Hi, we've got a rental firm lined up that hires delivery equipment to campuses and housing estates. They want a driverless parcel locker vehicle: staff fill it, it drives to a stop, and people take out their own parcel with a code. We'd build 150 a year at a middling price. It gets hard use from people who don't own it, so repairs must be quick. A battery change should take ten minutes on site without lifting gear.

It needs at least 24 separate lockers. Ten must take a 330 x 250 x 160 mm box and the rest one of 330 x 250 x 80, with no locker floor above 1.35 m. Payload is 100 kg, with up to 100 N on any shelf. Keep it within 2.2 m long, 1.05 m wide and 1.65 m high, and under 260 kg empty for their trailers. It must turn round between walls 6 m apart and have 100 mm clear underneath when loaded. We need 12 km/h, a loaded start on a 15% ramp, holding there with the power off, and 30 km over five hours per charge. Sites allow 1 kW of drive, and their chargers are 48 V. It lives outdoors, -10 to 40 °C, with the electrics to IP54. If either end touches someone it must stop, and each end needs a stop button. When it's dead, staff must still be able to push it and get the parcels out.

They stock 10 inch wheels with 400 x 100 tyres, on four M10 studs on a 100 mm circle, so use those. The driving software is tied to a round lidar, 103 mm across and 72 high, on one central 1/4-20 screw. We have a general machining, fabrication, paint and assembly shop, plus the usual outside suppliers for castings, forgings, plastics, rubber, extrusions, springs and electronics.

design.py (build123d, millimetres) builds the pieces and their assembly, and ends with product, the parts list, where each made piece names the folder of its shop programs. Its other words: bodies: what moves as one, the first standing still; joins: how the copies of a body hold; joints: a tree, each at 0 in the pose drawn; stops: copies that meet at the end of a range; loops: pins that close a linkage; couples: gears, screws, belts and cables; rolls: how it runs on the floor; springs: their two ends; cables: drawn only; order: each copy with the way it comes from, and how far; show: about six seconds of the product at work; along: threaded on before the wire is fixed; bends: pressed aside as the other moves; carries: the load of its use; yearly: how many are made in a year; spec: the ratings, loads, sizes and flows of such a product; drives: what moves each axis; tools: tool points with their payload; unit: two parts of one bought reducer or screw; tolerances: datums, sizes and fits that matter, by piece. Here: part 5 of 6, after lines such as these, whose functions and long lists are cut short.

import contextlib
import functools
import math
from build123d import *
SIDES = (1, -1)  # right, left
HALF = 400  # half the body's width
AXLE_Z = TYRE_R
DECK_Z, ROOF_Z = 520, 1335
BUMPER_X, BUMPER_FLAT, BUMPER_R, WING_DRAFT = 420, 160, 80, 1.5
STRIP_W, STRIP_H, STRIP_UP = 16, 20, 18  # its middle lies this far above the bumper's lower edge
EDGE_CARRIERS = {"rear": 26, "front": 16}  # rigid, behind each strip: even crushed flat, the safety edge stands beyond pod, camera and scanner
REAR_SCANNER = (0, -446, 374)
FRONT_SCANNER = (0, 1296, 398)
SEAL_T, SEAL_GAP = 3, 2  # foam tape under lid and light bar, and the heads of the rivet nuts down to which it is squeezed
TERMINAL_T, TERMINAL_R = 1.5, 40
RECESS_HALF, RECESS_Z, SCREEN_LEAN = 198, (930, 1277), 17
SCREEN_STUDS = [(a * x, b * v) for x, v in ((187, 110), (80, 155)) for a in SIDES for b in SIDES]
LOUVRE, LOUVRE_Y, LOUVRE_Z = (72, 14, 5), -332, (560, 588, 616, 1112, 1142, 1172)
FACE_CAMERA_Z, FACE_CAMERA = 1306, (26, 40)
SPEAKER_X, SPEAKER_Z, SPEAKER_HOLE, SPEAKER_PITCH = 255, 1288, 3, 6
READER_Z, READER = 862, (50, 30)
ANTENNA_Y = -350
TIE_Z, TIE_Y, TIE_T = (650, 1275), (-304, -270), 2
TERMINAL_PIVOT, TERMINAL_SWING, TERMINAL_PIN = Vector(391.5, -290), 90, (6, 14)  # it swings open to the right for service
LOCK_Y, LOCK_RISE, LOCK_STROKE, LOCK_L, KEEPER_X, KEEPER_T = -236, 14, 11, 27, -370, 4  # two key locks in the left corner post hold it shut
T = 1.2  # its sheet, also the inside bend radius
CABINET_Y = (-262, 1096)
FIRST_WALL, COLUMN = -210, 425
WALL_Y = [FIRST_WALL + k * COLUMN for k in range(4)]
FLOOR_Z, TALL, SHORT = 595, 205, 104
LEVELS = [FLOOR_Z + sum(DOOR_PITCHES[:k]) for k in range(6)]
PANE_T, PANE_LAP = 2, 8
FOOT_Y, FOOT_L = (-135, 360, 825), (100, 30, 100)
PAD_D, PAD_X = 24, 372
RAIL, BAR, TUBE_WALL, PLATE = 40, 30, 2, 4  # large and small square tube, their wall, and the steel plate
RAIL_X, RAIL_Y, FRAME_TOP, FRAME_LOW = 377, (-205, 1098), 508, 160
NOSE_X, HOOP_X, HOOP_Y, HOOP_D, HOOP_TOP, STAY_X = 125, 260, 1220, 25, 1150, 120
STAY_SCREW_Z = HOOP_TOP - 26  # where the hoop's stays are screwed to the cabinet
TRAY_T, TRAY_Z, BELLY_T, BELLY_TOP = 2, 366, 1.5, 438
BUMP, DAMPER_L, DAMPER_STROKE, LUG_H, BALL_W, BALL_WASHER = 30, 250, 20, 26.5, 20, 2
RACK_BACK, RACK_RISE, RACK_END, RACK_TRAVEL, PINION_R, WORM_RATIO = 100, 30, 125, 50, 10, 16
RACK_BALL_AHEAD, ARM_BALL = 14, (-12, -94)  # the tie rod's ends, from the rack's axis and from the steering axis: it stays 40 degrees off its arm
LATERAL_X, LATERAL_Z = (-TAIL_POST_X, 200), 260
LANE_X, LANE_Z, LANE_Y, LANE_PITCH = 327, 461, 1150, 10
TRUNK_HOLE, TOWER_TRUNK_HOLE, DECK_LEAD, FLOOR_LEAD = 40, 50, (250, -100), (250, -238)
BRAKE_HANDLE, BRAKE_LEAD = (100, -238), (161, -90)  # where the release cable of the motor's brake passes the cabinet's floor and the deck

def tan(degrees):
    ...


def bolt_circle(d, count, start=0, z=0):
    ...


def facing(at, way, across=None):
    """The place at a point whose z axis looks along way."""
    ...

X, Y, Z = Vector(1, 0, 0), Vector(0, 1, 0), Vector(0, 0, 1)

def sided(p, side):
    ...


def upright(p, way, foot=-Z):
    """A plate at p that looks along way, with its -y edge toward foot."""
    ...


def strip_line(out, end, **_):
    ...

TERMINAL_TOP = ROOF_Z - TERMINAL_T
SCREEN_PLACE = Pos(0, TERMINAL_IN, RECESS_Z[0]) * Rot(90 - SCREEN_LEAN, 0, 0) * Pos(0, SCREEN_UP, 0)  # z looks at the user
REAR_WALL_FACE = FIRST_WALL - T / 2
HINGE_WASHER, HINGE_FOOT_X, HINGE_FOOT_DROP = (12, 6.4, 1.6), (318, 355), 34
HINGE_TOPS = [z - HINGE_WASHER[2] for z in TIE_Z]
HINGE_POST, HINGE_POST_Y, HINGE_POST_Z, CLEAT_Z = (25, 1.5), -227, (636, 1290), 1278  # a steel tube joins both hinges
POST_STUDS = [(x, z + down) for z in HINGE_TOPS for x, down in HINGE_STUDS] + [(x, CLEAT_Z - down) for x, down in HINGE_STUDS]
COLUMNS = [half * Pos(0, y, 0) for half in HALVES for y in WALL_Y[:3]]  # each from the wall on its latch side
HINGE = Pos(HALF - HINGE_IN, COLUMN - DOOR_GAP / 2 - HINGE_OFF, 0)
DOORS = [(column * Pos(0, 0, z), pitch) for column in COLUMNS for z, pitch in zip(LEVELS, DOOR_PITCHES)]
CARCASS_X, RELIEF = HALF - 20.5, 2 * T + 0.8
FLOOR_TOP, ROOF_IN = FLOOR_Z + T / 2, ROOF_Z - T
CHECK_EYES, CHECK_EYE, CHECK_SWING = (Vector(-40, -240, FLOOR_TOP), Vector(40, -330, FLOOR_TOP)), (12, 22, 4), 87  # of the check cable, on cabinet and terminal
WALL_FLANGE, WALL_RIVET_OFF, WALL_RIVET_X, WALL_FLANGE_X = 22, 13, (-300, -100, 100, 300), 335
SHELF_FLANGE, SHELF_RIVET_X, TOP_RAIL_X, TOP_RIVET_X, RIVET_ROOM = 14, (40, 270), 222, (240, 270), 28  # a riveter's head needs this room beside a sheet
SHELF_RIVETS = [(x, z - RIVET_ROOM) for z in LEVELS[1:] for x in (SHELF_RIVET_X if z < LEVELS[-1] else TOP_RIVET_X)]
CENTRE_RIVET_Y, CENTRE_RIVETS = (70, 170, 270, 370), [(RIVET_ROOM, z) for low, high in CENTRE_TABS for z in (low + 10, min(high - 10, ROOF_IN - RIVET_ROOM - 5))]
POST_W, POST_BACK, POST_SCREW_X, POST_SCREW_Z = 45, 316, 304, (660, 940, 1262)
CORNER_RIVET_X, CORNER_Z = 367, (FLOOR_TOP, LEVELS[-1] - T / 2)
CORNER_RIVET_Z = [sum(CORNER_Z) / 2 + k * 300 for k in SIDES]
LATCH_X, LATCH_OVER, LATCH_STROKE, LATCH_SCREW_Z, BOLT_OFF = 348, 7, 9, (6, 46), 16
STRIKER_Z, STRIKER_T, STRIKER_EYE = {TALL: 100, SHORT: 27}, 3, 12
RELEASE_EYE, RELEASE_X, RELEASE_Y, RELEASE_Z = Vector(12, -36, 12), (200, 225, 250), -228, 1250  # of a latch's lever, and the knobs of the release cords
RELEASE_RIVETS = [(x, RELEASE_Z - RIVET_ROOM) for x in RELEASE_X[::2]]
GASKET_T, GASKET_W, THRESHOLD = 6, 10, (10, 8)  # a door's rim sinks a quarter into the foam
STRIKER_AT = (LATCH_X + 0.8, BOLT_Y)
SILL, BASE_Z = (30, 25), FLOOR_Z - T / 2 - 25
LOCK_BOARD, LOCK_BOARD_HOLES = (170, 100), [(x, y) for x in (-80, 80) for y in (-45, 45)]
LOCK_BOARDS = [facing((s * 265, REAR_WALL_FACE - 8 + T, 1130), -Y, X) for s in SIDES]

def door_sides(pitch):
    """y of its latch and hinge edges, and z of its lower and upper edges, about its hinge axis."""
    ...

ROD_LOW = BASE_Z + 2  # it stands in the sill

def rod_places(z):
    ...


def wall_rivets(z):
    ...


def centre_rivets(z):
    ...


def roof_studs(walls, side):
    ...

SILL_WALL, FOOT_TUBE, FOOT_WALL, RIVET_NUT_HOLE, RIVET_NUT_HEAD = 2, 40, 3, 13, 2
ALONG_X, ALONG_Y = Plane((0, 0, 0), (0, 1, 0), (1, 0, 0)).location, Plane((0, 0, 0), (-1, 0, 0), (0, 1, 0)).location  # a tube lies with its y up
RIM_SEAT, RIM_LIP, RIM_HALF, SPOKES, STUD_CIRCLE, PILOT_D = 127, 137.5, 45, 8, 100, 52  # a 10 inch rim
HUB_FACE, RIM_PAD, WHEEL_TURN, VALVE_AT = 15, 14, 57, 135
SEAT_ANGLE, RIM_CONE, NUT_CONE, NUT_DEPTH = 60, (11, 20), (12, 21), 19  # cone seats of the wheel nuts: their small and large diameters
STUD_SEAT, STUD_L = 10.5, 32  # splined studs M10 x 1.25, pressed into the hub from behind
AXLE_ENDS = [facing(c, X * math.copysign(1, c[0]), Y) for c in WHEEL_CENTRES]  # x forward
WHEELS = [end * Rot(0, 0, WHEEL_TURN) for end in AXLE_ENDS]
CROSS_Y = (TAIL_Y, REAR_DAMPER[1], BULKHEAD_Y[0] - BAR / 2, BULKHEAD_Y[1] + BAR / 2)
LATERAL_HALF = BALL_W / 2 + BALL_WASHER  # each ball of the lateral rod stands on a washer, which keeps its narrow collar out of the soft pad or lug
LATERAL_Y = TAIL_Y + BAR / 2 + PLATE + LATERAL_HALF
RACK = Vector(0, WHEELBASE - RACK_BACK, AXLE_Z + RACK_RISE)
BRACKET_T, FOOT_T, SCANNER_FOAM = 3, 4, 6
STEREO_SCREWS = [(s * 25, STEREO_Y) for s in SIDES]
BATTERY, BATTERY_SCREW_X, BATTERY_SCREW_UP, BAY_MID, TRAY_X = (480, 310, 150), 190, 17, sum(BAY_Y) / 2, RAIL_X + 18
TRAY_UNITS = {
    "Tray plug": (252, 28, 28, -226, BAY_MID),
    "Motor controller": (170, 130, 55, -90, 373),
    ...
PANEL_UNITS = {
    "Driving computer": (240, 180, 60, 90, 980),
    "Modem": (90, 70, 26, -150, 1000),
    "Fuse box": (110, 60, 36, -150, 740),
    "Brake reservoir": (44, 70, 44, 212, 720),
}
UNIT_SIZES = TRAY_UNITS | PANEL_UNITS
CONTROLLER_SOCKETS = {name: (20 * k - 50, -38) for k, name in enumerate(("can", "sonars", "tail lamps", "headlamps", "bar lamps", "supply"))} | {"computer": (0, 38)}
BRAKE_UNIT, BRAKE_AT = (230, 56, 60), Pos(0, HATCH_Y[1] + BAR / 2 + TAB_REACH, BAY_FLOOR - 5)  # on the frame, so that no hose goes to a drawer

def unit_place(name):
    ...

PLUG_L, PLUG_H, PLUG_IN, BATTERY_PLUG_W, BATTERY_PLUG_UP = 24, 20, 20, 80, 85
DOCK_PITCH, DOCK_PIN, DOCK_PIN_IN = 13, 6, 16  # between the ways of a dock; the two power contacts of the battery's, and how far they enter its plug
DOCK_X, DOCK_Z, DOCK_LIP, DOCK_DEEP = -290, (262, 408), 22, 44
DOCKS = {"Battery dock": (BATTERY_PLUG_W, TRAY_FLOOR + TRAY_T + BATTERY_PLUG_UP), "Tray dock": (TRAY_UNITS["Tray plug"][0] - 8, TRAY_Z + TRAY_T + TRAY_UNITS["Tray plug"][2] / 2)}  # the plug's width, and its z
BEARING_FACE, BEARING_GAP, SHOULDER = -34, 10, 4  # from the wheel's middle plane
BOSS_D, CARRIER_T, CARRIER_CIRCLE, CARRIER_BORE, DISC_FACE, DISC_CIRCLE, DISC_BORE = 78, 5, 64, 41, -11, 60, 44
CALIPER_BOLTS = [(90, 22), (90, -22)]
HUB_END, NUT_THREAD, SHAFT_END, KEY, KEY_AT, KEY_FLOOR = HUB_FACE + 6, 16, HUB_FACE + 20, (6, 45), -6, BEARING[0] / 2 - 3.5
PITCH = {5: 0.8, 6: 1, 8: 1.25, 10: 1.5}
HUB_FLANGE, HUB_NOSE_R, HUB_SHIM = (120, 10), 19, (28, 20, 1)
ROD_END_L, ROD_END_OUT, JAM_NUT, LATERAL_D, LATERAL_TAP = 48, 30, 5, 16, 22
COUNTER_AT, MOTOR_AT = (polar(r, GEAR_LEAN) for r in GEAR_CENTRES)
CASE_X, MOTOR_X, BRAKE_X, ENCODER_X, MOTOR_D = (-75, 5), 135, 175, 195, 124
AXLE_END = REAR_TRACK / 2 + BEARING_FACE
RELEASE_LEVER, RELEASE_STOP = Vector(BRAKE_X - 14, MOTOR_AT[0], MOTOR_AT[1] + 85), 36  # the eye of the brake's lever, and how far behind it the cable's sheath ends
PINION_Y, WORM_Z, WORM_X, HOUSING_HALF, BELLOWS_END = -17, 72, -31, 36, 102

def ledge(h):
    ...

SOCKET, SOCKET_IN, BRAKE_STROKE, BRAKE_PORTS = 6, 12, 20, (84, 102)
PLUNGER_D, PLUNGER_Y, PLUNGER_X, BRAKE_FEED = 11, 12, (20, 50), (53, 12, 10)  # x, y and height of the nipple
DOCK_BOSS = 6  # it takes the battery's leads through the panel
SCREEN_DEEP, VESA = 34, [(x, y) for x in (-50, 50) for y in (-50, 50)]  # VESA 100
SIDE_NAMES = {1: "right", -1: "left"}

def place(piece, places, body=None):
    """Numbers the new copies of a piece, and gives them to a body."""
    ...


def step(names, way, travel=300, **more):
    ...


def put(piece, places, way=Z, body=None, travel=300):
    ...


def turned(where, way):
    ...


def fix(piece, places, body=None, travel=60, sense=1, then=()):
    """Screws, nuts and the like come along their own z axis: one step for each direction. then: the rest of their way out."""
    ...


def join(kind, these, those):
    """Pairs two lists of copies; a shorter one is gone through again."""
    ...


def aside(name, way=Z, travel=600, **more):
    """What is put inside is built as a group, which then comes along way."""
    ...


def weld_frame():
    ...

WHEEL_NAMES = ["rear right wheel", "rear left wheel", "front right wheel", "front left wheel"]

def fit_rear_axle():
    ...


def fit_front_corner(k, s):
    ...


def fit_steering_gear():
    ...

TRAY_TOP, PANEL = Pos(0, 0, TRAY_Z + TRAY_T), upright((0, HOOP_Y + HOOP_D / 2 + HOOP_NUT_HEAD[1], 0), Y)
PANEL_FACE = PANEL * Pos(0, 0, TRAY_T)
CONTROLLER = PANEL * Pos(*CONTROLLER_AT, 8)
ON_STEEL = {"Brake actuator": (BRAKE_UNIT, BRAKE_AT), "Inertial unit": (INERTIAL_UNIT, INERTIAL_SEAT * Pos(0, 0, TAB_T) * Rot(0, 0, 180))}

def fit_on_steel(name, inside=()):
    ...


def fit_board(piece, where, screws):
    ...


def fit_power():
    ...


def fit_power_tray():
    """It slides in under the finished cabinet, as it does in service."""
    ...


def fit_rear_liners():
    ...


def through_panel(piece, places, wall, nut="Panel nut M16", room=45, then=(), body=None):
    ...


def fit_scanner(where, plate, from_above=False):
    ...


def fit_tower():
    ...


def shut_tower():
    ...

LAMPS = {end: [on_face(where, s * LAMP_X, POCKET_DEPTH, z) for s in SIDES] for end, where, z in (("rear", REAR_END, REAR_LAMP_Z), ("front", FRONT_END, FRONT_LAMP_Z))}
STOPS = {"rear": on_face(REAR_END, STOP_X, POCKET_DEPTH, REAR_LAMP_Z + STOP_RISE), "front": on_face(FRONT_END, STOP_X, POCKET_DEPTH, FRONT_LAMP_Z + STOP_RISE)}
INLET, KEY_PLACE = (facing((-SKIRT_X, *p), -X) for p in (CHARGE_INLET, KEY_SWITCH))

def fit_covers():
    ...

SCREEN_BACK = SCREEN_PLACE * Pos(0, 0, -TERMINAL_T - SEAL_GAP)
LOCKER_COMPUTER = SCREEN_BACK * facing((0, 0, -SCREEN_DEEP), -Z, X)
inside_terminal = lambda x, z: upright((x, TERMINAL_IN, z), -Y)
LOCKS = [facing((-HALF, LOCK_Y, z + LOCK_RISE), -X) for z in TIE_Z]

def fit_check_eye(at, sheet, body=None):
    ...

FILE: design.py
def fit_terminal():
    body, plungers = "terminal", {f"Lock plunger-{k}": [-LOCK_STROKE, 0, 0] for k in (1, 2)}
    with aside(body, [(0, 0, 10), (0, -300, 0)], aside=plungers):
        shell = put("Terminal shell", Location(), body=body)
        hood = join("weld", put("Screen hood", Location(), Y, body), shell)
        join("weld", join("weld", put("Hood cheek", [Pos(x, 0, 0) for x in (RECESS_HALF, -RECESS_HALF - TERMINAL_T)], Y, body), shell), hood)
        ties = join("weld", put("Terminal tie", [Pos(0, 0, z) for z in TIE_Z], Y, body), shell)
        join("weld", put("Lock keeper", [facing((KEEPER_X, LOCK_Y, z + LOCK_RISE), X, Y) for z in TIE_Z], Y, body), ties)
        ends = put("Terminal top", Pos(0, 0, TERMINAL_TOP), body=body) + put("Terminal floor", Pos(0, 0, FLOOR_TOP - TERMINAL_T), Y, body)
        join("glue", put("Terminal seal", [Location(), Pos(0, 0, FLOOR_TOP - ROOF_Z)], Y, body), join("weld", ends, shell))
        fit_check_eye(CHECK_EYES[1], TERMINAL_T, body)
        join("glue", fix("Louvre mat", [upright((s * (HALF - TERMINAL_T), LOUVRE_Y, z), -s * X) for s in SIDES for z in LOUVRE_Z if z > FLOOR_TOP], body, 30, then=[Y * 300]), shell)
        join("press", fix("Stud M4x10", [SCREEN_PLACE * facing((*p, 0), -Z) for p in SCREEN_STUDS], body, 12, -1), hood)
        join("glue", step(place("Face camera", inside_terminal(0, FACE_CAMERA_Z), body) + place("Code reader", inside_terminal(0, READER_Z), body), Y), shell)
        join("glue", put("Speaker", [inside_terminal(s * SPEAKER_X, SPEAKER_Z) for s in SIDES], [(0, 30, 0), (0, 0, -120), (0, 300, 0)], body), shell)
        through_panel("Antenna", [Pos(0, ANTENNA_Y, ROOF_Z)], TERMINAL_T, body=body)
        join("glue", fix("Screen gasket", SCREEN_BACK * Pos(0, 0, SEAL_GAP - SEAL_T), body, 300, -1), hood)
        fix("Spacer washer", [SCREEN_BACK * Pos(*p) for p in SCREEN_STUDS], body, sense=-1)
        fix("Screen", SCREEN_BACK, body, 300, -1)
        fix("Nut M4", [SCREEN_BACK * facing((*p, -2), -Z) for p in SCREEN_STUDS], body)
        fix("Locker computer", LOCKER_COMPUTER, body)
        fix("Screw M4x8", [LOCKER_COMPUTER * Pos(*p, 2) for p in VESA], body)


def latch_place(level, pitch):
    return level * Pos(LATCH_X, POST_W - T, STRIKER_Z[pitch] + LATCH_OVER)


LATCHES = [latch_place(*each) for each in DOORS]


def weld_base():
    middle = BASE_Z + SILL[1] / 2
    sills = put("Sill", [Pos(HALF - SILL[0] / 2, CABINET_Y[0], middle) * ALONG_Y])
    members = put("Base member", [Pos(SILL[0] - HALF, y + WALL_RIVET_OFF, middle) * ALONG_X for y in WALL_Y], -X)
    sills += put("Left sill", [Pos(SILL[0] / 2 - HALF, CABINET_Y[0], middle) * ALONG_Y], -X)
    for s, name in zip(SIDES, sills):
        join("weld", members, [name])
        feet = [put("Long foot" if l > 50 else "Short foot", Pos(s * PAD_X, y - l / 2, BASE_Z - FOOT_TUBE / 2) * ALONG_Y, -Z)[0] for y, l in zip(FOOT_Y, FOOT_L)]
        join("weld", feet, [name])
        join("crimp", fix("Rivet nut M10", [facing((s * PAD_X, y, BASE_Z - FOOT_TUBE), -Z) for y in FOOT_Y]), feet)


def rivet_walls(places):
    """Rivets at (x, z) through all four walls, and the flanges that lie on them."""
    at = lambda y, way: [facing((x, y, z), way) for x, z in places]
    fix("Rivet grip 3.6", at(WALL_Y[1] + 1.5 * T, Y) + at(WALL_Y[2] + 1.5 * T, Y))
    fix("Rivet grip 2.4", at(WALL_Y[0] - T / 2, -Y) + at(WALL_Y[3] + T / 2, Y))


def fit_carcass():
    """The shelves are riveted level by level from the top, so the riveter has all the room below. It gives the walls, and the shelves of each column."""
    walls, shelves = [], [[] for _ in COLUMNS]
    for k, (piece, y) in enumerate(zip(("Rear wall", "Inner wall", "Inner wall", "Front wall"), WALL_Y)):
        with aside(f"wall {k + 1}", Y, 100):
            sheet = put(piece, Pos(0, y, 0))
            nuts = [facing((s * POST_SCREW_X, y - s * T / 2, z), -s * Y) for s in (1,) * (k < 3) + (-1,) * (k > 0) for z in POST_SCREW_Z]
            join("press", fix("Clinch nut", nuts, travel=20), sheet)
            if piece == "Rear wall":
                join("press", fix("Standoff", [where * Pos(*p, -8) for where in LOCK_BOARDS for p in LOCK_BOARD_HOLES], sense=-1), sheet)
                join("press", fix("Stud M4x12", [facing((x, y + T / 2, z), -Y) for x, z in POST_STUDS], travel=20, sense=-1), sheet)
            if piece == "Front wall":
                join("press", fix("Clinch nut", [facing((s * STAY_X, y - T / 2, STAY_SCREW_Z), -Y) for s in SIDES], travel=20), sheet)
                join("glue", fix("Tie spacer", [facing((s * STAY_X, y + T / 2, STAY_SCREW_Z), Y) for s in SIDES]), sheet)
        walls += sheet
        if piece != "Front wall":
            put("Centre wall", Pos(0, y, 0), Y, travel=100)
    fix("Rivet grip 4.4", [Pos(p) for p in wall_rivets(FLOOR_TOP + T)])
    fix("Rivet grip 2.4", [Pos(p) for p in centre_rivets(FLOOR_TOP + T)])
    rivet_walls(CENTRE_RIVETS)
    for level in LEVELS[:0:-1]:
        for c, column in enumerate(COLUMNS):
            shelves[c][:0] = put("Shelf" if level < LEVELS[-1] else "Top rail", column * Pos(0, 0, level), turned(column, X), travel=450)
        rivet_walls([(s * x, z) for s in SIDES for x, z in SHELF_RIVETS if z == level - RIVET_ROOM])
    return walls, shelves


def fit_service_bay():
    """What the locked terminal covers: its hinges and locks, the lock boards, a release knob for each column of doors, and the handle that frees the motor's brake."""
    with aside("hinge post", -Y, 100):
        post = put("Hinge post", Pos(HINGE_FOOT_X[1] + HINGE_POST[0] / 2, HINGE_POST_Y, HINGE_POST_Z[0]))
        hinges = join("weld", put("Terminal hinge", [Pos(0, 0, z) for z in HINGE_TOPS], -X), post)
        join("weld", put("Post cleat", Pos(0, 0, CLEAT_Z), -X), post)
        join("press", fix("Hinge pin", [Pos(TERMINAL_PIVOT + Z * (z - PLATE)) for z in HINGE_TOPS]), hinges)
        fix("Hinge washer", [Pos(TERMINAL_PIVOT + Z * z) for z in HINGE_TOPS])
    fix("Flange nut M4", [facing((x, REAR_WALL_FACE - PLATE, z), -Y) for x, z in POST_STUDS], travel=150)
    fit_check_eye(CHECK_EYES[0], T)
    through_panel("Release handle", [Pos(*BRAKE_HANDLE, FLOOR_TOP)], T)
    for k, where in enumerate(LOCKS, 1):
        step(place("Terminal lock", where) + place("Lock plunger", where, f"terminal lock {k}"), -X, 60)
        fix("Panel nut M16", where * facing((0, 0, -T), -Z))
    for s in SIDES:
        bracket = put("Release bracket", Pos(s * RELEASE_X[1], RELEASE_Y, RELEASE_Z), -Y)
        fix("Rivet grip 2.4", [facing((s * x, REAR_WALL_FACE - T, z), -Y) for x, z in RELEASE_RIVETS])
        join("snap", fix("Release knob", [Pos(s * x, RELEASE_Y, RELEASE_Z) for x in RELEASE_X], travel=12, sense=-1, then=[Y * -100]), bracket)
    for where in LOCK_BOARDS:
        fit_board("Lock board", where, LOCK_BOARD_HOLES)


def fit_door(k, level, pitch):
    """The spring is wound on the bench, and its long leg parked behind the stiffener's finger, so the door goes in without load.
    Once the hinge rod is in, the door is opened and the leg lifted off the finger: it swings onto the outer side of the stop rod."""
    body, kind, inward, hinge = f"door {k}", "Tall" if pitch == TALL else "Short", turned(level, -X), level * HINGE
    *_, z0, z1 = door_sides(pitch)
    with aside(body, -inward, 100, aside={f"Latch bolt-{k}": [0, 0, LATCH_STROKE]}):
        pan = put(f"{kind} door", hinge, body=body)
        join("weld", put(f"{kind} stiffener", hinge, inward, body, 40), pan)
        striker = join("weld", put("Striker", level * Pos(0, 0, STRIKER_Z[pitch]), inward, body, 40), pan)
        join("press", put("Striker liner", level * Pos(*STRIKER_AT, STRIKER_Z[pitch]), Z, body, 20), striker)
        join("glue", put(f"{kind} window", level * facing((HALF - T - PANE_T, COLUMN / 2, (z0 + z1) / 2), X, Y), [turned(level, -Y) * 4, inward * 80], body), pan)
        put("Door spring", hinge, [turned(level, Y) * 16, inward * 40])
        join("press", fix("Spring bush", hinge * facing((0, 0, z0), -Z), body, 30) + fix("Door bush", hinge * Pos(0, 0, z1), body, 20), pan)


def fit_roof():
    with aside("roof", [(0, -20, 0), (0, 0, 100)]):
        strap = put("Roof strap", Pos(0, 0, ROOF_IN - T))
        for s, piece in zip(SIDES, ("Roof", "Left roof")):
            half = join("glue", put(piece, Location()), strap)
            for stud_kind, walls in (("Stud M4x10", WALL_Y[:1]), ("Keyhole stud", WALL_Y[1:])):
                join("press", fix(stud_kind, [facing(p, -Z) for p in roof_studs(walls, s)], travel=20, sense=-1), half)
    fix("Nut M4", [facing((x, y, ROOF_IN - T), -Z) for s in SIDES for x, y, _ in roof_studs(WALL_Y[:1], s)], travel=20, then=[Y * -100])


def fit_cabinet():
    with aside("cabinet", [(0, -10, 0), (0, 0, 600)]):
        weld_base()
        floor = put("Cabinet floor", Pos(0, 0, FLOOR_Z - T / 2))
        fix("Deck grommet", Pos(*FLOOR_LEAD, FLOOR_TOP))
        walls, shelves = fit_carcass()
        for c, column in enumerate(COLUMNS):
            out, latches = turned(column, X), LATCHES[5 * c : 5 * c + 5]
            with aside(f"latch post {c + 1}", out):
                post = put("Latch post", column)
                step(place("Latch", latches) + place("Latch bolt", latches, [f"latch {5 * c + k + 1}" for k in range(5)]), turned(column, -Y), travel=80)
                fix("Screw M4x6", [where * facing((0, T, z), Y) for where in latches for z in LATCH_SCREW_Z])
                put("Cord nipple", [where * Pos(RELEASE_EYE - Z * 7) for where in latches], turned(column, -Y), travel=60)
                join("glue", put("Post gasket", column, out), post)
            bar = join("glue", put("Threshold", column * Pos(CARCASS_X - THRESHOLD[0] / 2, 0, FLOOR_TOP + THRESHOLD[1] / 2), out, travel=60), floor)
            join("glue", put("Floor gasket", column * Pos(0, 0, FLOOR_TOP), out, travel=60), bar)
            join("glue", put("Shelf gasket", [column * Pos(0, 0, z) for z in LEVELS[1:]], out, travel=60), shelves[c])
            join("glue", put("Tongue wiper", [column * Pos(0, 0, z) for z in LEVELS[1:]], out, travel=60), shelves[c])
            join("glue", put("Floor wiper", column * Pos(0, 0, FLOOR_Z), out, travel=60), floor)
        fix("Button screw M5x6", [column * facing((POST_SCREW_X, 1.5 * T, z), Y) for column in COLUMNS for z in POST_SCREW_Z])
        posts = []
        for pieces, y, way in ((("Rear corner post", "Lock post"), REAR_WALL_FACE, -1), (("Front corner post",) * 2, WALL_Y[3] + T / 2, 1)):
            posts += [put(piece, Pos(0, y, sum(CORNER_Z) / 2) * facing((0, 0, 0), s * way * Z, s * X), way * Y)[0] for s, piece in zip(SIDES, pieces)]
            fix("Rivet grip 2.4", [facing((s * CORNER_RIVET_X, y + way * T, z), way * Y) for s in SIDES for z in CORNER_RIVET_Z])
        for column, name in zip(COLUMNS, walls[1:] + walls[2::-1]):
            join("glue", put("Hinge gasket", column, turned(column, X), travel=60), [name])
        fit_service_bay()
        put("Stop rod", [Pos(p) for p in rod_places(ROD_LOW)[1::2]], travel=780)
        for k, each in enumerate(DOORS, 1):
            fit_door(k, *each)
        put("Hinge rod", [Pos(p) for p in rod_places(ROD_LOW)[::2]], travel=780)
        fit_roof()
        join("glue", put("Corner gasket", [Pos(s * (HALF - 5), 0, 0) for s in SIDES], -Y), posts[:2])


def fit_wheels():
    sunk = (RIM_CONE[1] - NUT_CONE[0]) / 2 / tan(SEAT_ANGLE / 2)
    for k, (where, body) in enumerate(zip(WHEELS, WHEEL_NAMES)):
        out = turned(where, Z)
        step(place("Rim", where, body) + place("Tyre", where, body), out)
        fix("Wheel nut", [where * Pos(p) for p in bolt_circle(STUD_CIRCLE, 4, 0, HUB_FACE + RIM_PAD - sunk)], body)
        join("press", fix("Wheel cap", where * Pos(0, 0, HUB_FACE + RIM_PAD + 1), body), [f"Rim-{k + 1}"])


# Screws of the running gear that have no lock nut go in with thread-locker.
weld_frame()
fit_rear_axle()
fit_on_steel("Brake actuator", place("Brake piston", BRAKE_AT, "brake piston"))
fit_steering_gear()
fit_front_corner(2, 1)
fit_front_corner(3, -1)
fit_power()
fit_scanner(Pos(REAR_SCANNER) * Rot(0, 0, -90), PLATE)
fit_scanner(Pos(FRONT_SCANNER) * Rot(0, 0, 90), BRACKET_T)
fit_tower()
put("Cabinet pad", [Pos(s * PAD_X, y, FRAME_TOP) for s in SIDES for y in FOOT_Y])
fit_cabinet()
for side in SIDES:
    fix("Bolt M10x85", [facing((side * PAD_X, y, FRAME_TOP - RAIL), -Z) for y in FOOT_Y], travel=87, then=[X * side * 200])
fit_power_tray()
fit_rear_liners()
shut_tower()
fit_covers()
fit_terminal()
fit_wheels()


# ======== What each piece is ========

BLUE, WHITE, BLACK, SMOKE = "#0a8ad8 paint", "#f1f1ec paint", "#26262a paint", "#2a2220 plastic"
WHITE_SHELL, BLACK_SHELL = "#f1f1ec plastic", "#333338 plastic"
STEEL, SHEET_ALU = "mild steel S235", "aluminium 5052-H32"


def made(material, finish, *names):
    return {name: {"folder": name.lower().replace(" ", "_"), "material": material, "finish": finish} for name in names}


def bought(what, material, finish, grams, *threads):
    return {"bought": what, "material": material, "finish": finish, "grams": grams, **({"threads": [t for some in threads for t in some]} if threads else {})}


def thread(d, way, depth, places, male=False, pitch=None):
    pitch = pitch or {3: 0.5, 4: 0.7, **PITCH}[d]
    return [{"male": male, "d": d, "pitch": pitch, "from": list(Vector(p)), "to": list(Vector(p) + way * depth)} for p in places]


ORIGIN = [(0, 0, 0)]
TRANSAXLE = "transaxle: 48 V 1 kW brushless motor, 16:1 helical gearbox with differential, 10 N m spring brake 24 V, encoder"
STEERING_GEAR = "steering rack set, 100 mm stroke, with 24 V 150 W motor, 16:1 worm gearbox, 8 mm hexagon on the worm's free end for a hand crank, and multi-turn absolute encoder"
DAMPER = "coil-over damper, 250 mm between eyes, 40 mm stroke, spring 50 N/mm, free length 171, with bump rubber"
JOINT, ROD_END, TIE_ROD = "press-in ball joint 10 x 26 with flange and wide ball", "rod end M10 with wide ball", "adjustable tie rod with two ball joints"
LATCH, BRAKE = "solenoid latch 12 V 1.5 A pulsed, 15 N, with spring-returned bolt, release lever and door switch", "brake actuator 24 V 60 W, IP67, CAN, with emergency input: ball screw drive that springs back without power, two master cylinders and pressure sensors"
PUSH_LOCK = "keyed push lock M16, stroke 11"
BATTERY_DOCK = "blind-mate docking socket, floating insert, IP65 mated: 2 x 100 A, charge pair and signal contacts"
WHEEL = "wheel 10 inch, four bare 60 degree cone seats on 100, with valve and tubeless tyre 400 x 100"
TAIL_LAMP, HEADLAMP = "round LED tail lamp 80 mm, 12 V 3 W", "round LED headlamp 80 mm, 12 V 9 W"
SHAFT_THREAD = thread(NUT_THREAD, Z, SHAFT_END - HUB_END - 2, [(0, 0, HUB_END + 2)], True, 1.5)
PANEL_THREAD = lambda length: thread(16, -Z, length, ORIGIN, True, 1.5)
UNITS = {  # what is sold, and its grams
    "Motor controller": ("brushless motor controller 48 V 80 A peak, IP65, CAN, with brake output", 1300),
    "Contactor": ("sealed main contactor 100 A, IP67, with precharge and suppressed 24 V coil", 400),
    "Main fuse": ("sealed fuse holder with 80 A fuse, IP67", 110),
    "Branch fuse": ("sealed two-way fuse holder with 20 A and 15 A fuses, 58 V, IP67", 70),
    "Service switch": ("battery isolator switch 100 A, IP66", 180),
    "Steering converter": ("DC-DC converter 48 V to 24 V 20 A, IP67", 620),
    "Converter 24 V": ("DC-DC converter 48 V to 24 V 15 A, IP67", 600),
    "Converter 12 V": ("DC-DC converter 48 V to 12 V 20 A, IP67", 480),
    "Steering driver": ("DC servo driver 24 V 15 A, IP65, CAN", 200),
    "Safety relay": ("safety controller 24 V, IP65: two two-channel stop inputs, two 8.2 kohm edge inputs, radio stop, CAN watchdog, three relay outputs", 380),
    "Driving computer": ("fanless vehicle computer 12 V 65 W, four Ethernet and eight camera inputs", 2600),
    "Modem": ("LTE modem 12 V 5 W", 180),
    "Inertial unit": ("inertial unit with satellite receiver 12 V 2 W", 110),
    "Fuse box": ("blade fuse box, eight ways, 12 V", 150),
}

TAPES = {"Post": ("10 x 6", 6), "Shelf": ("10 x 6", 3), "Floor": ("8 x 6", 2.5), "Hinge": ("6 x 3", 2), "Screen": ("6 x 3", 3), "Corner": ("10 x 6", 6), "Lid": ("6 x 3", 6), "Neck": ("6 x 3", 2), "Scanner": ("6 x 6", 1.5)}  # section, and grams
STANDARD = {
    "Bearing inner ring": "BEARING 6204", "Bearing outer ring": "BEARING 6204", "Washer M16": "ISO7089 M16", "Washer M10": "ISO7089 M10", "Jam nut": "ISO4035 M10",
    "Lock nut M8": "ISO7040 M8", "Lock nut M10": "ISO7040 M10", "Nut M4": "ISO4032 M4", "Clinch nut": "CLINCH M5", "Standoff": "STANDOFF M3x8", "Dowel": "ISO2338 6x20", "Hinge pin": "ISO2338 6x14", "Hinge washer": "NYLON M6",
    "Stud M4x10": "STUD M4x10", "Stud M4x12": "STUD M4x12", "Lock nut M4": "ISO10511 M4", "Lock nut M5": "ISO7040 M5",
    **{f"Screw M{size}": f"ISO7045 M{size}" for size in ("3x6", "3x12", "4x6")},
    **{f"Screw M{size}": f"ISO4762 M{size}" for size in ("4x8", "4x40", "5x50", "6x16", "8x16", "8x25", "8x70", "10x30", "10x35", "10x40")},
    **{f"Bolt M10x{length}": f"ISO4017 M10x{length}" for length in (40, 45, 70, 85)},
    **{f"Button screw M{size}": f"ISO7380 M{size}" for size in ("5x6", "5x12", "5x16", "6x12", "6x20", "6x25", "6x30")},
    **{f"Tapping screw {size}": f"TAPPING {size}" for size in ("2.9x9.5", "4.2x9.5", "4.2x13", "4.2x19", "4.2x38", "4.2x45")},
}
PIECES = {
    **made(STEEL, BLACK, "Right rail", "Left rail", "Bay post", "Side bar", "Tail post", "Rear bumper arm", "Front bumper arm", "Bumper beam", "Front bumper beam", "Cover tab", "Tail arm", "Tail bar"),
    **made(STEEL, BLACK, "Spine", "Bulkhead strut", "Nose arm", "Nose bar", "Nose stub", "Rail sleeve", "Post sleeve", "Nose sleeve", "Tube cap", "Lateral pad", "Lug", "Bulkhead", "Damper bridge", "Rear scanner bracket", "Front scanner bracket", "Terminal hinge", "Hinge post", "Post cleat", "Tow eye", "Crank tube", "Inertial seat", "Hoop", "Hoop foot", "Hoop stay", "Stay flange", "Hoop pad", "Camera shelf"),
    **made("structural steel S355", BLACK, "Cross member", "Low cross member", "Lower wishbone", "Upper wishbone", "Pivot sleeve", "Trailing arm", "Axle pad", "Pivot plate"),
    **made("structural steel S355", "zinc steel", "Steering arm", "Lock stop", "Caliper carrier"),
    **made("structural steel S355", "blackened steel", "Inner spacer", "Outer spacer"),
    **made("steel C45", "zinc steel", "Pivot pin", "Spindle"),
    **made("aluminium 6061-T6", "aluminium", "Knuckle", "Hub", "Lateral rod", "Cabinet pad", "Tie spacer", "Scanner arm", "Stop rod"),
    **made("aluminium 6063-T6", "aluminium", "Threshold"),
    **made("stainless steel 420", "stainless steel", "Brake disc"),
    **made("stainless steel 304", "stainless steel", "Hinge rod"),
    **made("stainless spring steel 301", "stainless steel", "Door spring"),
    **made(SHEET_ALU, "aluminium", "Belly plate", "Battery tray", "Power tray", "Dock panel"),
    **made(SHEET_ALU, BLACK, "Arch liner", "Rear liner", "Left rear liner"),
    **made(SHEET_ALU, "aluminium", "Tower panel", "Lower panel", "Roof bearer", "Left roof bearer", "Scanner foot", "Shelf", "Top rail", "Release bracket", "Roof strap", "Rear wall", "Inner wall", "Front wall", "Centre wall", "Latch post"),
    **made(SHEET_ALU, BLUE, "Terminal shell", "Terminal top", "Screen hood", "Hood cheek", "Terminal tie", "Terminal floor", "Lock keeper"),
    **made(SHEET_ALU, BLUE, "Tall door", "Short door", "Tall stiffener", "Short stiffener", "Striker", "Roof", "Left roof", "Rear corner post", "Lock post", "Cabinet floor"),
    **made(SHEET_ALU, WHITE, "Front corner post", "Deck", "Tower lid", "Camera plate"),
    **made(SHEET_ALU, "#b9c8ee paint", "Number plate"),
    **made("aluminium 6063-T6", BLUE, "Sill", "Left sill", "Base member", "Long foot", "Short foot"),
    **made("PC", SMOKE, "Tall window", "Short window"),
    **made("PC", "clear", "Camera window"),
    **made("ASA", WHITE_SHELL, "Rear cover", "Front cover", "Right side cover", "Left side cover"),
    **made("ASA", BLACK_SHELL, "Rear skirt", "Battery hatch", "Front skirt", "Left skirt", "Rear bumper", "Front bumper"),
    **made("acetal (POM)", "black plastic", "Tray runner"),
    **made("HDPE", WHITE_SHELL, "Tower", "Light bar"),
    **made("PA12", WHITE, "Pod hood", "Pod cup"),
    **made("FR4", "green", "Lock board", "Controller board"),
    **{name: {"bought": size} for name, size in STANDARD.items()},
    **{name: bought(what, "aluminium", "dark grey paint", grams) for name, (what, grams) in UNITS.items()},
    "Black screw M5x16": bought("flanged button head screw ISO7380-2 M5 x 16, black", "steel", "blackened steel", 3.2, thread(5, -Z, 16, ORIGIN, True)),
    **{f"Rivet grip {grip}": bought(f"blind rivet 4 x {length}, dome, aluminium", "aluminium", "aluminium", 0.6) | {"set": True} for grip, length in ((2.4, 6), (3, 7), (3.6, 8), (4.4, 8))},
    "Keyhole stud": bought("self-clinching keyhole stud, flush head, neck 2.5, for a hole of 5.4", "stainless steel", BLUE, 0.4),
    "Terminal lock": bought(PUSH_LOCK, "zinc", "chrome", 28, PANEL_THREAD(LOCK_L)),
    "Lock plunger": bought(PUSH_LOCK, "brass", "chrome", 22),
    "Release knob": bought("pull knob with snap-in ferrule, for a release cord 1.5 in a sheath of 3", "PA6", "red plastic", 3),
    "Cord nipple": bought("screw nipple 4 x 6 for a cord of 1.5", "brass", "brass", 0.5),
    "Striker liner": bought("square flanged bush 12 x 14 x 3", "acetal (POM)", "black plastic", 0.4),
    "Louvre mat": bought("self-adhesive filter mat 84 x 26 x 8", "foam", "black foam", 0.6),
    "Rivet nut M3": bought("blind rivet nut M3, small head, sheet 3-4.5, steel", "zinc steel", "zinc steel", 1, thread(3, -Z, 5, [(0, 0, -5)])),
    "Shell nut": bought("blind rivet nut M6, large head, sheet 3-5, steel", "zinc steel", "zinc steel", 5, thread(6, -Z, 8, [(0, 0, -8)])),
    "Rivet nut M5": bought("blind rivet nut M5, reduced head, sheet 0.5-3, steel", "zinc steel", "zinc steel", 1.4, thread(5, -Z, 6, [(0, 0, -6)])),
    "Hoop nut": bought("knurled blind rivet nut M5, large head 12, wall 0.5-3, steel", "zinc steel", "zinc steel", 2, thread(5, -Z, 6, [(0, 0, -6)])),
    "Rivet nut M6": bought("blind rivet nut M6, flat head, sheet 0.5-3, steel", "zinc steel", "zinc steel", 4.3, thread(6, -Z, 7, [(0, 0, -7)])),
    "Rivet nut M10": bought("blind rivet nut M10, flat head, sheet 1-3.5, steel", "zinc steel", "zinc steel", 10.7, thread(10, -Z, 10, [(0, 0, -10)])),
    "Panel nut M16": bought("panel nut M16 x 1.5", "PA6", "black plastic", 2, thread(16, Z, 4, ORIGIN, pitch=1.5)),
    "Panel nut M22": bought("panel nut M22 x 1.5", "PA6", "black plastic", 4, thread(22, Z, 6, ORIGIN, pitch=1.5)),
    "Scanner screw": bought("button head screw 1/4-20 x 7/16", "stainless steel", "stainless steel", 4, thread(6.35, -Z, 11.1, ORIGIN, True, 1.27)),
    "Spacer washer": bought("nylon spacer washer 5 x 12 x 2", "PA6", "white plastic", 0.2),
    "Hatch spacer": bought("nylon spacer washer 5.3 x 12 x 2.5", "PA6", "white plastic", 0.3),
    "Wide washer": bought("wide washer 6.4 x 18 x 1.2", "stainless steel", "stainless steel", 2),
    "Hub nut": bought("thin all-metal lock nut M16 x 1.5, self-locking", "steel", "zinc steel", 19, thread(NUT_THREAD, Z, 8, ORIGIN, pitch=1.5)),
    "Key": bought("parallel key DIN6885 A 6 x 6 x 45, steel C45", "steel C45", "bright steel", 12.3),
    "Hub shim": bought("shim ring DIN988 20 x 28 x 1", "steel", "bright steel", 2.4),
    "Fork shim": bought("hardened shim washer 10.2 x 16 x 1, picked to fit", "steel", "bright steel", 0.9),
    "Pivot shim": bought("shim washer 8.4 x 22 x 1, picked to fit", "stainless steel", "stainless steel", 2.5),
    "Flange nut M4": bought("serrated flange nut DIN6923 M4", "steel", "zinc steel", 1.2, thread(4, Z, 4.6, ORIGIN)),
    "Check eye": bought("swaged eye for M5, on a stainless wire rope of 2", "stainless steel", "stainless steel", 5),
    "Release handle": bought("spring-return T-handle M16 with Bowden cable, stroke 25", "PA6", "red plastic", 60, PANEL_THREAD(9)),
    **{f"Lock screw M5x{l}": bought(f"flanged button head screw ISO7380-2 M5 x {l} with locking patch", "steel", "zinc steel", grams, thread(5, -Z, l, ORIGIN, True)) for l, grams in ((10, 2.5), (16, 3.2))},
    "Axle seal": bought("rotary shaft seal 25 x 40 x 7, type A, nbr", "rubber", "black rubber", 11.8),
    "Cable grommet": bought("sealing grommet, bore 5, for a hole of 14 in a 1 mm wall", "rubber EPDM", "black rubber", 1),
    "Crank plug": bought("blanking grommet for a hole of 16 in a 2.5 mm wall", "rubber EPDM", "black rubber", 1.5),
    "Battery dock": bought(BATTERY_DOCK, "PA6", "black plastic", 108),
    "Dock contact": bought(BATTERY_DOCK, "brass", "brass", 11),
    "Tray dock": bought("modular blind-mate docking socket, floating insert, IP65 mated: 5 x 100 A, 6 x 25 A and signal contacts", "PA6", "black plastic", 310),
    "Tray plug": bought("modular blind-mate docking plug, IP65 mated: 5 x 100 A, 6 x 25 A and signal contacts", "PA6", "black plastic", 260),
    "Deck grommet": bought("membrane cable entry, three ways, IP65, for a hole of 40 in a 1.2 mm wall", "rubber EPDM", "black rubber", 6),
    "Tower grommet": bought("membrane cable entry, nine ways, IP65, for a hole of 50 in a 4 mm wall", "rubber EPDM", "black rubber", 16),
    "Stay grommet": bought("soft sealing grommet, bore 11, for a hole of 26 in a 4 mm wall", "rubber EPDM", "black rubber", 2),
    "Sleeve grommet": bought("soft sealing grommet, bore 13, for a hole of 26 in a 4 mm wall", "rubber EPDM", "black rubber", 4),
    "Lead grommet": bought("sealing grommet, bore 4, for a hole of 14 in a 4 mm wall", "rubber EPDM", "black rubber", 2),
    "Tray guide": bought("nylon spacer 6.6 x 20 x 10", "PA6", "black plastic", 3),
    "Tray rail": bought("grooved guide rail 15 x 23, groove 3, UHMW polyethylene, cut and drilled to order", "HDPE", "black plastic", 235),
    "Power rail": bought("grooved guide rail 15 x 23 x 624, groove 3, UHMW polyethylene, cut and drilled to order", "HDPE", "black plastic", 185),
    "Wall spacer": bought("nylon spacer 5 x 12 x 4", "PA6", "black plastic", 0.4),
    "Rail spacer": bought("nylon spacer 5 x 10 x 26", "PA6", "black plastic", 1.7),
    "Liner spacer": bought("nylon spacer 5 x 10 x 36", "PA6", "black plastic", 2.4),
    "Cable hanger": bought("screw-on cable hanger 36 x 30", "PA6", "black plastic", 4),
    "Door bush": bought("flanged plain bush 6 x 10 x 4, flange 13, plastic", "PA6", "dark grey plastic", 0.27),
    "Spring bush": bought("flanged plain bush 6 x 10 x 18, flange 13, plastic", "PA6", "dark grey plastic", 1.1),
    "Tongue wiper": bought("flocked sponge edge profile 12 x 4 for 1.2 mm sheet", "foam", "black foam", 0.6),
    "Floor wiper": bought("self-adhesive flock tape 12 wide", "felt", "black felt", 0.1),
    "Pivot bush": bought("flanged plain bush 12 x 14 x 12, flange 20, plastic", "PA6", "dark grey plastic", 1),
    **{f"{name} gasket": bought(f"EPDM foam tape {size}", "foam", "black foam", grams) for name, (size, grams) in TAPES.items()},
    "Terminal seal": bought("self-adhesive EPDM edge profile 13 x 6 with hollow bulb", "rubber EPDM", "black rubber", 40),
    "Transaxle case": bought(TRANSAXLE, "aluminium", BLACK, 6500, *(thread(6, -s * X, 15, [(s * AXLE_END, y, z) for y, z, _ in bolt_circle(CARRIER_CIRCLE, 4, 45)]) for s in SIDES), thread(10, Y, 22, [(LATERAL_X[1], LATERAL_Y + LATERAL_HALF, LATERAL_Z - AXLE_Z)])),
    "Drive motor": bought(TRANSAXLE, "aluminium", "aluminium", 3600),
    "Drive rotor": bought(TRANSAXLE, "steel", "steel", 1700),
    "Motor brake": bought(TRANSAXLE, "steel", BLACK, 1200),
    "Motor encoder": bought(TRANSAXLE, "aluminium", BLACK, 90),
    "Countershaft": bought(TRANSAXLE, "steel", "steel", 550),
    "Differential": bought(TRANSAXLE, "steel", "steel", 1700),
    "Right half shaft": bought(TRANSAXLE, "steel", "steel", 1650, SHAFT_THREAD),
    "Left half shaft": bought(TRANSAXLE, "steel", "steel", 1400, SHAFT_THREAD),
    "Rack housing": bought(STEERING_GEAR, "aluminium", "aluminium", 850),
    "Rack": bought(STEERING_GEAR, "steel", "steel", 580, thread(10, -Z, 12, [(s * RACK_END, RACK_BALL_AHEAD, -BALL_W / 2) for s in SIDES])),
    "Steering pinion": bought(STEERING_GEAR, "steel", "steel", 300),
    "Steering motor": bought(STEERING_GEAR, "steel", BLACK, 900),
    "Steering rotor": bought(STEERING_GEAR, "steel", "copper", 550),
    "Steering encoder": bought(STEERING_GEAR, "aluminium", BLACK, 70),
    "Bellows": bought(STEERING_GEAR, "rubber EPDM", "black rubber", 15),
    "Tie rod": bought(TIE_ROD, "steel", "zinc steel", 150),
    "Tie rod ball": bought(TIE_ROD, "bearing steel", "chrome", 18),
    "Joint ring": bought(JOINT, "bearing steel", "steel", 16),
    "Joint ball": bought(JOINT, "bearing steel", "chrome", 18),
    "Rod end": bought(ROD_END, "steel", "zinc steel", 45, thread(10, Z, ROD_END_L - 18, [(0, 0, 18)], True)),
    "Rod end ball": bought(ROD_END, "bearing steel", "chrome", 18),
    "Damper body": bought(DAMPER, "steel", BLACK, 380),
    "Damper rod": bought(DAMPER, "steel", "chrome", 230),
    "Damper spring": bought(DAMPER, "spring steel", "#c0281e paint", 400),
    "Bump rubber": bought(DAMPER, "rubber NR", "#d8c070 rubber", 12),
    "Damper ball": bought(DAMPER, "bearing steel", "chrome", 18),
    "Caliper": bought("hydraulic disc brake caliper with pads, for a 160 x 4 disc", "aluminium", BLACK, 320, thread(8, Z, 14, [(*p, BEARING_FACE + CARRIER_T) for p in CALIPER_BOLTS])),
    "Brake actuator": bought(BRAKE, "aluminium", "aluminium", 1400),
    "Brake piston": bought(BRAKE, "steel", "steel", 70),
    "Brake reservoir": bought("remote brake fluid reservoir 100 ml", "PP", "white plastic", 130),
    "Rim": bought(WHEEL, "aluminium A356", "#1c1c20 paint", 1800),
    "Tyre": bought(WHEEL, "rubber NR", "#38342f rubber", 2100),
    "Wheel nut": bought("closed wheel nut M10 x 1.25, 60 degree cone, 17 across flats", "steel", "chrome", 28, thread(10, Z, NUT_DEPTH, ORIGIN, pitch=1.25)),
    "Wheel stud": bought("knurled press-in wheel stud M10 x 1.25 x 32, grade 10.9", "steel", "zinc steel", 25, thread(10, -Z, STUD_L - HUB_FLANGE[1], [(0, 0, -HUB_FLANGE[1])], True, 1.25)),
    "Wheel cap": bought("wheel centre cap 52", "ABS", "#4a4a4e plastic", 12),
    "Battery": bought("sealed lithium battery 48 V 50 Ah, IP67, with blind-mate plug, fuse, management board, protection and thermistors", "aluminium", "dark grey paint", 22000, *(thread(6, -s * Y, 12, [(k * BATTERY_SCREW_X, s * BATTERY[1] / 2, BATTERY_SCREW_UP - TRAY_T) for k in SIDES]) for s in SIDES)),
    "Latch": bought(LATCH, "steel", "zinc steel", 115, thread(4, -Y, 7, [(0, 0, z) for z in LATCH_SCREW_Z])),
    "Latch bolt": bought(LATCH, "steel", "chrome", 30),
    "Scanner": bought("16-line lidar 12 V 8 W, Ethernet", "aluminium", "#101a38 plastic", 830, thread(6.35, Z, 9, ORIGIN, pitch=1.27)),
    "Camera": bought("panel camera M16, 12 V 1 W", "aluminium", "black plastic", 25, PANEL_THREAD(24)),
    "Key switch": bought("key switch M16, on and off, IP67", "stainless steel", "stainless steel", 30, PANEL_THREAD(30)),
    "Hatch knob": bought("pull knob 20 x 12, for a tapping screw of 4.2", "PA6", "black plastic", 3),
    "Charge inlet": bought("charge socket M16, 60 V 15 A, with cap", "PA6", "black plastic", 25, PANEL_THREAD(22)),
    "Antenna": bought("LTE and satellite antenna, stud M16", "ASA", "black plastic", 70, PANEL_THREAD(14)),
    "Stop button": bought("emergency stop button for a 22.3 mm hole, two NC contacts, IP67 front and back, with potted lead", "PA6", "red plastic", 50, thread(22, -Z, 14, ORIGIN, True, 1.5)),
    "Sonar": bought("ultrasonic sensor 12 V 0.2 W", "ABS", "white plastic", 12),
    "Tail lamp": bought(TAIL_LAMP, "PC", "#b01424 plastic", 80),
    "Tail lamp ring": bought(TAIL_LAMP, "PC", "#d9d4e4 plastic", 7),
    "Headlamp": bought(HEADLAMP, "PC", "#d0d4d8 plastic", 80),
    "Headlamp ring": bought(HEADLAMP, "PC", "white plastic", 7),
    "Bar lamp": bought("LED strip lamp, red, 12 V 3 W", "PC", "#a0142a plastic", 55),
    "Reflector": bought("self-adhesive amber reflector 110 x 34", "acrylic", "#e8701a plastic", 22),
    "Side marker": bought("self-adhesive side reflector 62 x 32", "acrylic", "#7a4030 plastic", 12),
    "Rear contact strip": bought("safety edge 16 x 20, trips within 4 mm, two-wire with 8.2 kohm end resistor, bent to order", "rubber EPDM", "#3a3a3e rubber", 250),
    "Front contact strip": bought("safety edge 16 x 20, trips within 4 mm, two-wire with 8.2 kohm end resistor, bent to order", "rubber EPDM", "#3a3a3e rubber", 210),
    "Rear edge carrier": bought("the safety edge's hollow carrier profile 26 x 20 with end caps, bent to order", "aluminium", BLACK_SHELL, 420),
    "Front edge carrier": bought("the safety edge's hollow carrier profile 16 x 20 with end caps, bent to order", "aluminium", BLACK_SHELL, 280),
    "Screen": bought("17 inch open-frame touch screen 12 V 18 W, VESA 100", "steel", "#43306e plastic", 2600, thread(4, Z, 9, [(*p, -SCREEN_DEEP) for p in VESA])),
    "Locker computer": bought("embedded computer 12 V 10 W with RS-485", "aluminium", "dark grey paint", 380),
    "Face camera": bought("camera module with window, 5 V 1 W", "ABS", "black plastic", 30),
    "Code reader": bought("code reader module 5 V 1 W", "ABS", "black plastic", 60),
    "Speaker": bought("loudspeaker 50 mm, 8 ohm 3 W", "steel", "black plastic", 45),
    "Stereo camera": bought("stereo camera 12 V 3 W, base 120, in a metal case", "aluminium", BLACK, 190, thread(4, Z, 7, [(x, 0, 0) for x, _ in STEREO_SCREWS])),
    "Air filter": bought("louvred filter cover for an 80 mm fan, with mat and gasket, IP54", "ASA", WHITE_SHELL, 45),
    "Fan": bought("fan 80 mm 12 V 2 W with finger guards", "PBT", "black plastic", 80),
}


# ======== Cables and hoses: all ========

CABLES = []
RED, DARK, ORANGE, GREY, DATA = "red rubber", "black rubber", "orange rubber", "grey rubber", "blue rubber"
TRAY_LOFT, PANEL_LOFT, UNDER_PANEL = 482, 1318, 640  # where leads cross the units, as a height and a place along y; and the height at which they pass the hoop
UNDER_COMPUTER, UNDER_NOSE, UNDER_CABINET, HOSE_X = 820, 426, 548, 176
AXLE_DROP_Y, LEAD_SAG, REAR_HOSE_X = 225, 15, 240  # where leads drop to the rear axle, and how far the motor leads sag below their ends
FRONT_BIGHT, REAR_BIGHT = Vector(150, 1135, 300), Vector(205, 180, 285)  # the brake hoses' slack hangs here, clear of tyre and damper
HINGE_BIGHT = 110  # how far the leads to the shut terminal bow inward
TRAY_WIRING, DOCK_WAYS = 439, 18  # the power tray's own leads stay low enough to slide out under the bundle along the rail


def to(**moves):
    """A move that changes only the coordinates named."""
    return moves


def route(*stops):
    """Corners from points and moves."""
    points = []
    for stop in stops:
        points.append(Vector(*(stop.get(axis, now) for axis, now in zip("xyz", points[-1]))) if isinstance(stop, dict) else Vector(stop))
    return points


def laid(d, body, points, loose_end=False, bend=3.2):
    """A cable's way on one body; its corners are rounded to bend diameters."""
    ways = [(b - a).normalized() for a, b in zip(points, points[1:])]
    through = [(points[0], ways[0])]
    for p, a, b in list(zip(points[1:], ways, ways[1:]))[: -1 if loose_end else None]:
        back = bend * d * tan(a.get_angle(b) / 2)
        through += [(p - a * back, a), (p + b * back, b)] if back > 0.01 else [(p, a)]
    return [[body, list(p), list(way)] for p, way in [*through, (points[-1], ways[-1])]]


def cable(d, finish, *stops, body="frame", on=None, **more):
    """If the end is on another body, the last corner is a free loop."""
    through = laid(d, body, route(*stops), bool(on), **more)
    through[-1][0] = on or body
    CABLES.append({"d": d, "finish": finish, "through": through})


def plug(name, along=0):
    """From a unit's socket out to the loft; along runs from -1 to 1 over the socket's length."""
    (l, w, h), where = ON_STEEL.get(name) or (UNIT_SIZES[name][:3], (TRAY_TOP if name in TRAY_UNITS else PANEL_FACE) * unit_place(name))
    if name == "Driving computer":
        return route((where * Pos(along * (l / 2 - 14), -w / 2 - SOCKET, h / 2)).position, to(z=UNDER_COMPUTER), to(y=PANEL_LOFT))
    at = (where * Pos(along * (l / 2 - 14), SOCKET_IN - w / 2, ledge(h) + SOCKET)).position
    if name == "Inertial unit":  # round the stereo camera
        return route(at, to(y=PANEL_LOFT), to(x=150), to(z=1100))
    return route(at, to(y=PANEL_LOFT) if name in PANEL_UNITS else to(z=TRAY_WIRING if name in TRAY_UNITS else TRAY_LOFT))


def controller_plug(name):
    return route((CONTROLLER * Pos(*CONTROLLER_SOCKETS[name], 1.6)).position, to(y=PANEL_LOFT))


def link(d, finish, a, b):
    cable(d, finish, *a, *b[::-1])


def lane(side, k):
    """Place k of nine in the bundle along a rail: its x, its z, and the y at which it rises into the tower."""
    out, up = LANE_PITCH * (k % 3 - 1), LANE_PITCH * (k // 3 - 1)
    return side * (LANE_X + out), LANE_Z + up, LANE_Y - up


def from_tower(start, side, k, low=None):
    x, z, y = lane(side, k)
    return route(*start, to(x=x, z=UNDER_PANEL), to(y=y), to(z=low or z))


def from_tray(start, side, k, forward):
    x, z, _ = lane(side, k)
    return route(*start, to(x=x), to(y=780 if forward else 200, z=z))


def tower_to_tray(start, end, side, k):
    return *from_tower(start, side, k), *from_tray(end, side, k, True)[::-1]


def behind(where, depth, room=40):
    """The last two corners of a lead that enters a part from its back."""
    return (where * Pos(0, 0, -depth - room)).position, (where * Pos(0, 0, -depth)).position


def way_y(way):
    return BAY_MID + DOCK_PITCH * (way - (DOCK_WAYS - 1) / 2)


def docked(d, finish, way, inner, loft=TRAY_LOFT):
    """Lays a lead on the power tray to one way of its plug, and gives the start of the lead that goes on from the dock."""
    _, _, h, x, _ = TRAY_UNITS["Tray plug"]
    link(d, finish, inner, route((x, way_y(way), TRAY_Z + TRAY_T + h), to(z=TRAY_WIRING)))
    return route((DOCK_X + 14, way_y(way), DOCKS["Tray dock"][1] + PLUG_H / 2 + 5), to(z=loft))


def battery_lead(way, x=DOCK_X - 46):
    return route((DOCK_X - DOCK_BOSS, way_y(way), DOCKS["Battery dock"][1]), to(x=x))


def relay(k):
    return plug("Safety relay", k / 4.5 - 1)


def wire_tray():
    for way, (d, finish, end) in enumerate(((9, DARK, plug("Motor controller", 0.8)), (9, RED, plug("Main fuse", -0.6)), (5, DATA, plug("Motor controller", -0.85))), 7):
        link(d, finish, route(*battery_lead(way), to(z=TRAY_WIRING)), docked(d, finish, way, end, TRAY_WIRING))
    for a, b in ((plug("Main fuse", 1), plug("Service switch", -1)), (plug("Service switch", 1), plug("Contactor", 1)), (plug("Contactor", -1), plug("Motor controller", 1))):
        link(9, RED, a, b)
    link(6, RED, plug("Service switch", 0.3), plug("Branch fuse", 1))
    for finish, source, along in ((RED, plug("Branch fuse", 0.4), -1), (DARK, plug("Motor controller", 0.65), -0.8)):
        link(4, finish, source, plug("Converter 24 V", along))
        link(4, finish, plug("Converter 24 V", along + 0.4), plug("Converter 12 V", along))
    link(4, RED, plug("Contactor", -0.4), plug("Branch fuse", -0.4))
    link(4, RED, plug("Branch fuse", -1), plug("Steering converter", -1))
    link(4, DARK, plug("Motor controller", 0.5), plug("Steering converter", -0.7))
    link(7, DARK, plug("Steering converter", 1), plug("Steering driver", -1))
    link(6, DARK, docked(6, DARK, 10, plug("Converter 24 V", 0.7)), plug("Brake actuator", 0.6))
    link(5, DARK, plug("Converter 24 V", 0.4), relay(0))
    for k, end in enumerate((plug("Contactor", 0.3), plug("Motor controller", -0.55)), 1):
        link(4, GREY, relay(k), end)
    link(4, GREY, docked(4, GREY, 11, relay(3)), plug("Brake actuator", 0.2))
    for way, (d, finish, where, depth) in enumerate(((7, ORANGE, INLET, 22), (4, GREY, KEY_PLACE, 30)), 10):
        link(d, finish, route(behind(where, depth)[1], to(x=-352)), battery_lead(way, -352))
    cable(5, DATA, *tower_to_tray(controller_plug("can"), plug("Brake actuator", -1), -1, 3))
    link(5, DATA, plug("Brake actuator", -0.7), docked(5, DATA, 12, plug("Steering driver", -0.6)))
    for a, b in ((plug("Steering driver", -0.2), relay(4)), (relay(5), plug("Motor controller", -1))):
        link(5, DATA, a, b)
    cable(8, RED, *tower_to_tray(plug("Fuse box", 1), docked(8, RED, 17, plug("Converter 12 V", 1)), 1, 4))


def wire_running_gear():
    """Motor leads and brake hoses are last tied where they turn down. From there each hangs free in a bight, with slack for full droop and full lock."""
    y, z = MOTOR_AT[0], AXLE_Z + MOTOR_AT[1]
    bight = lambda end_y, end_z: (to(y=AXLE_DROP_Y), to(z=end_z - LEAD_SAG), to(y=end_y + 30, z=end_z), to(y=end_y))
    to_axle = lambda d, finish, way, along, x, front, up: cable(d, finish, *docked(d, finish, way, plug("Motor controller", along)), (x, 290, TRAY_LOFT), *bight(y + front, z + up), on="rear axle")
    for k in range(3):
        to_axle(8, ORANGE, k, 0.2 * k - 0.1, 75 + 15 * k, 25, 64)
    to_axle(5, GREY, 3, -0.7, BRAKE_X - 14, 51.5, 0)
    to_axle(6, DATA, 4, -0.35, ENCODER_X - 10, 26, 0)
    lever = RELEASE_LEVER + Z * AXLE_Z
    cable(5, GREY, (*BRAKE_HANDLE, FLOOR_TOP - 9), to(z=UNDER_CABINET), (*BRAKE_LEAD, UNDER_CABINET), to(z=lever.Z), lever - Y * RELEASE_STOP, on="rear axle", bend=7)
    cable(1.5, "stainless steel", lever - Y * RELEASE_STOP, lever, body="rear axle")
    cable(7, ORANGE, *docked(7, ORANGE, 13, plug("Steering driver", 0.4)), (WORM_X, 670, TRAY_LOFT), to(z=RACK.Z + WORM_Z + 18), to(y=RACK.Y + PINION_Y - 148))
    cable(5, DATA, *docked(5, DATA, 14, plug("Steering driver", 0.9)), (0, RACK.Y + PINION_Y, TRAY_LOFT), to(z=RACK.Z + WORM_Z + 44))
    _, w, h = BRAKE_UNIT
    for s, port in zip(SIDES, BRAKE_PORTS[::-1]):
        for k, way in ((0, -1), (2, 1)):
            mouth = (BRAKE_AT * Pos(port, way * w / 2, h / 2)).position
            start = route(mouth, mouth + Y * way * 24, to(z=LANE_Z))
            banjo = (AXLE_ENDS[k + (s < 0)] * Pos(105, 0, BEARING_FACE + CARRIER_T + 4)).position
            if k:  # it drops from the front cross member, between the bulkhead and the arch liner
                cable(6, DARK, *start, (s * HOSE_X, 850, LANE_Z), to(y=CROSS_Y[3]), sided(FRONT_BIGHT + Z * 90, s), sided(FRONT_BIGHT, s), to(y=banjo.Y, z=banjo.Z), banjo - X * s * 4, on=SIDE_NAMES[s] + " knuckle")
            else:  # it drops inboard of the rear liner, ahead of the damper
                cable(6, DARK, *start, (s * 262, 290, LANE_Z), to(x=s * REAR_HOSE_X, y=AXLE_DROP_Y), to(z=400), sided(REAR_BIGHT, s), to(y=banjo.Y, z=banjo.Z), banjo - X * s * 4, on="rear axle")
    _, tall, deep = PANEL_UNITS["Brake reservoir"][:3]
    outlet, feed = PANEL_FACE * unit_place("Brake reservoir") * Pos(0, -tall / 2 - 10, deep / 2), (BRAKE_AT * Pos(*BRAKE_FEED[:2], h + BRAKE_FEED[2])).position
    x, z, y = lane(-1, 7)
    cable(6, DARK, outlet.position, to(z=UNDER_PANEL - 15), to(x=x), to(y=y), to(z=z), to(y=feed.Y), to(x=feed.X), feed)  # it falls all the way


def strip_lead(where, sizes, carrier, side, loop):
    """From the end of a contact strip, round under the bumper and up inside it."""
    (x, y), z = strip_line(**sizes)[-1], sizes["low"] + STRIP_UP
    inside, x, y, low = x - 51, x + carrier + STRIP_W / 2, y - carrier * tan(WING_DRAFT), sizes["low"] - 28
    corners = [(x, y, z), (x, y + loop, z), (x, y + loop, low), (inside, y - 6, low), (inside, y - 6, 300)]
    return [(where * Pos(side * p[0], *p[1:])).position for p in corners]


def wire_end(end, where, sizes):
    """Lamps, stop button and contact strip. At the front, the leads run over the arch liner and drop well ahead of the tyre."""
    forward, (first, second) = end == "front", sorted(LAMPS[end], key=lambda lamp: -lamp.position.X)
    near, far = (behind(lamp, 12) for lamp in (first, second))
    stop = behind(STOPS[end], 45, 30)
    if forward:
        lamps = route(*from_tower(controller_plug("headlamps"), 1, 0, UNDER_NOSE), to(y=1245), to(x=near[0].X, z=near[0].Z + 5))
        way_out = [to(y=1165), to(y=1200, z=UNDER_NOSE), to(y=stop[0].Y)]
    else:
        lamps = route(*from_tower(controller_plug("tail lamps"), 1, 3), to(y=-260), to(z=near[0].Z + 5), near[0] + Z * 5)
        way_out = [to(y=-260)]
    cable(5, DARK, *lamps, near[1] + Z * 5)
    cable(5, DARK, *(p - Z * 5 for p in (*near[::-1], *far)))
    cable(5, GREY, *from_tray(docked(5, GREY, 5 + 10 * forward, relay(6 + forward)), 1, 2, forward), *way_out, to(z=stop[0].Z), *stop)
    lead = from_tray(docked(4, GREY, 6 + 10 * forward, relay(8 + forward)), *((1, 5) if forward else (-1, 8)), forward)
    cable(4, GREY, *lead, *way_out, to(z=360), *strip_lead(where, sizes, EDGE_CARRIERS[end], -1, 50 if forward else 25)[::-1])
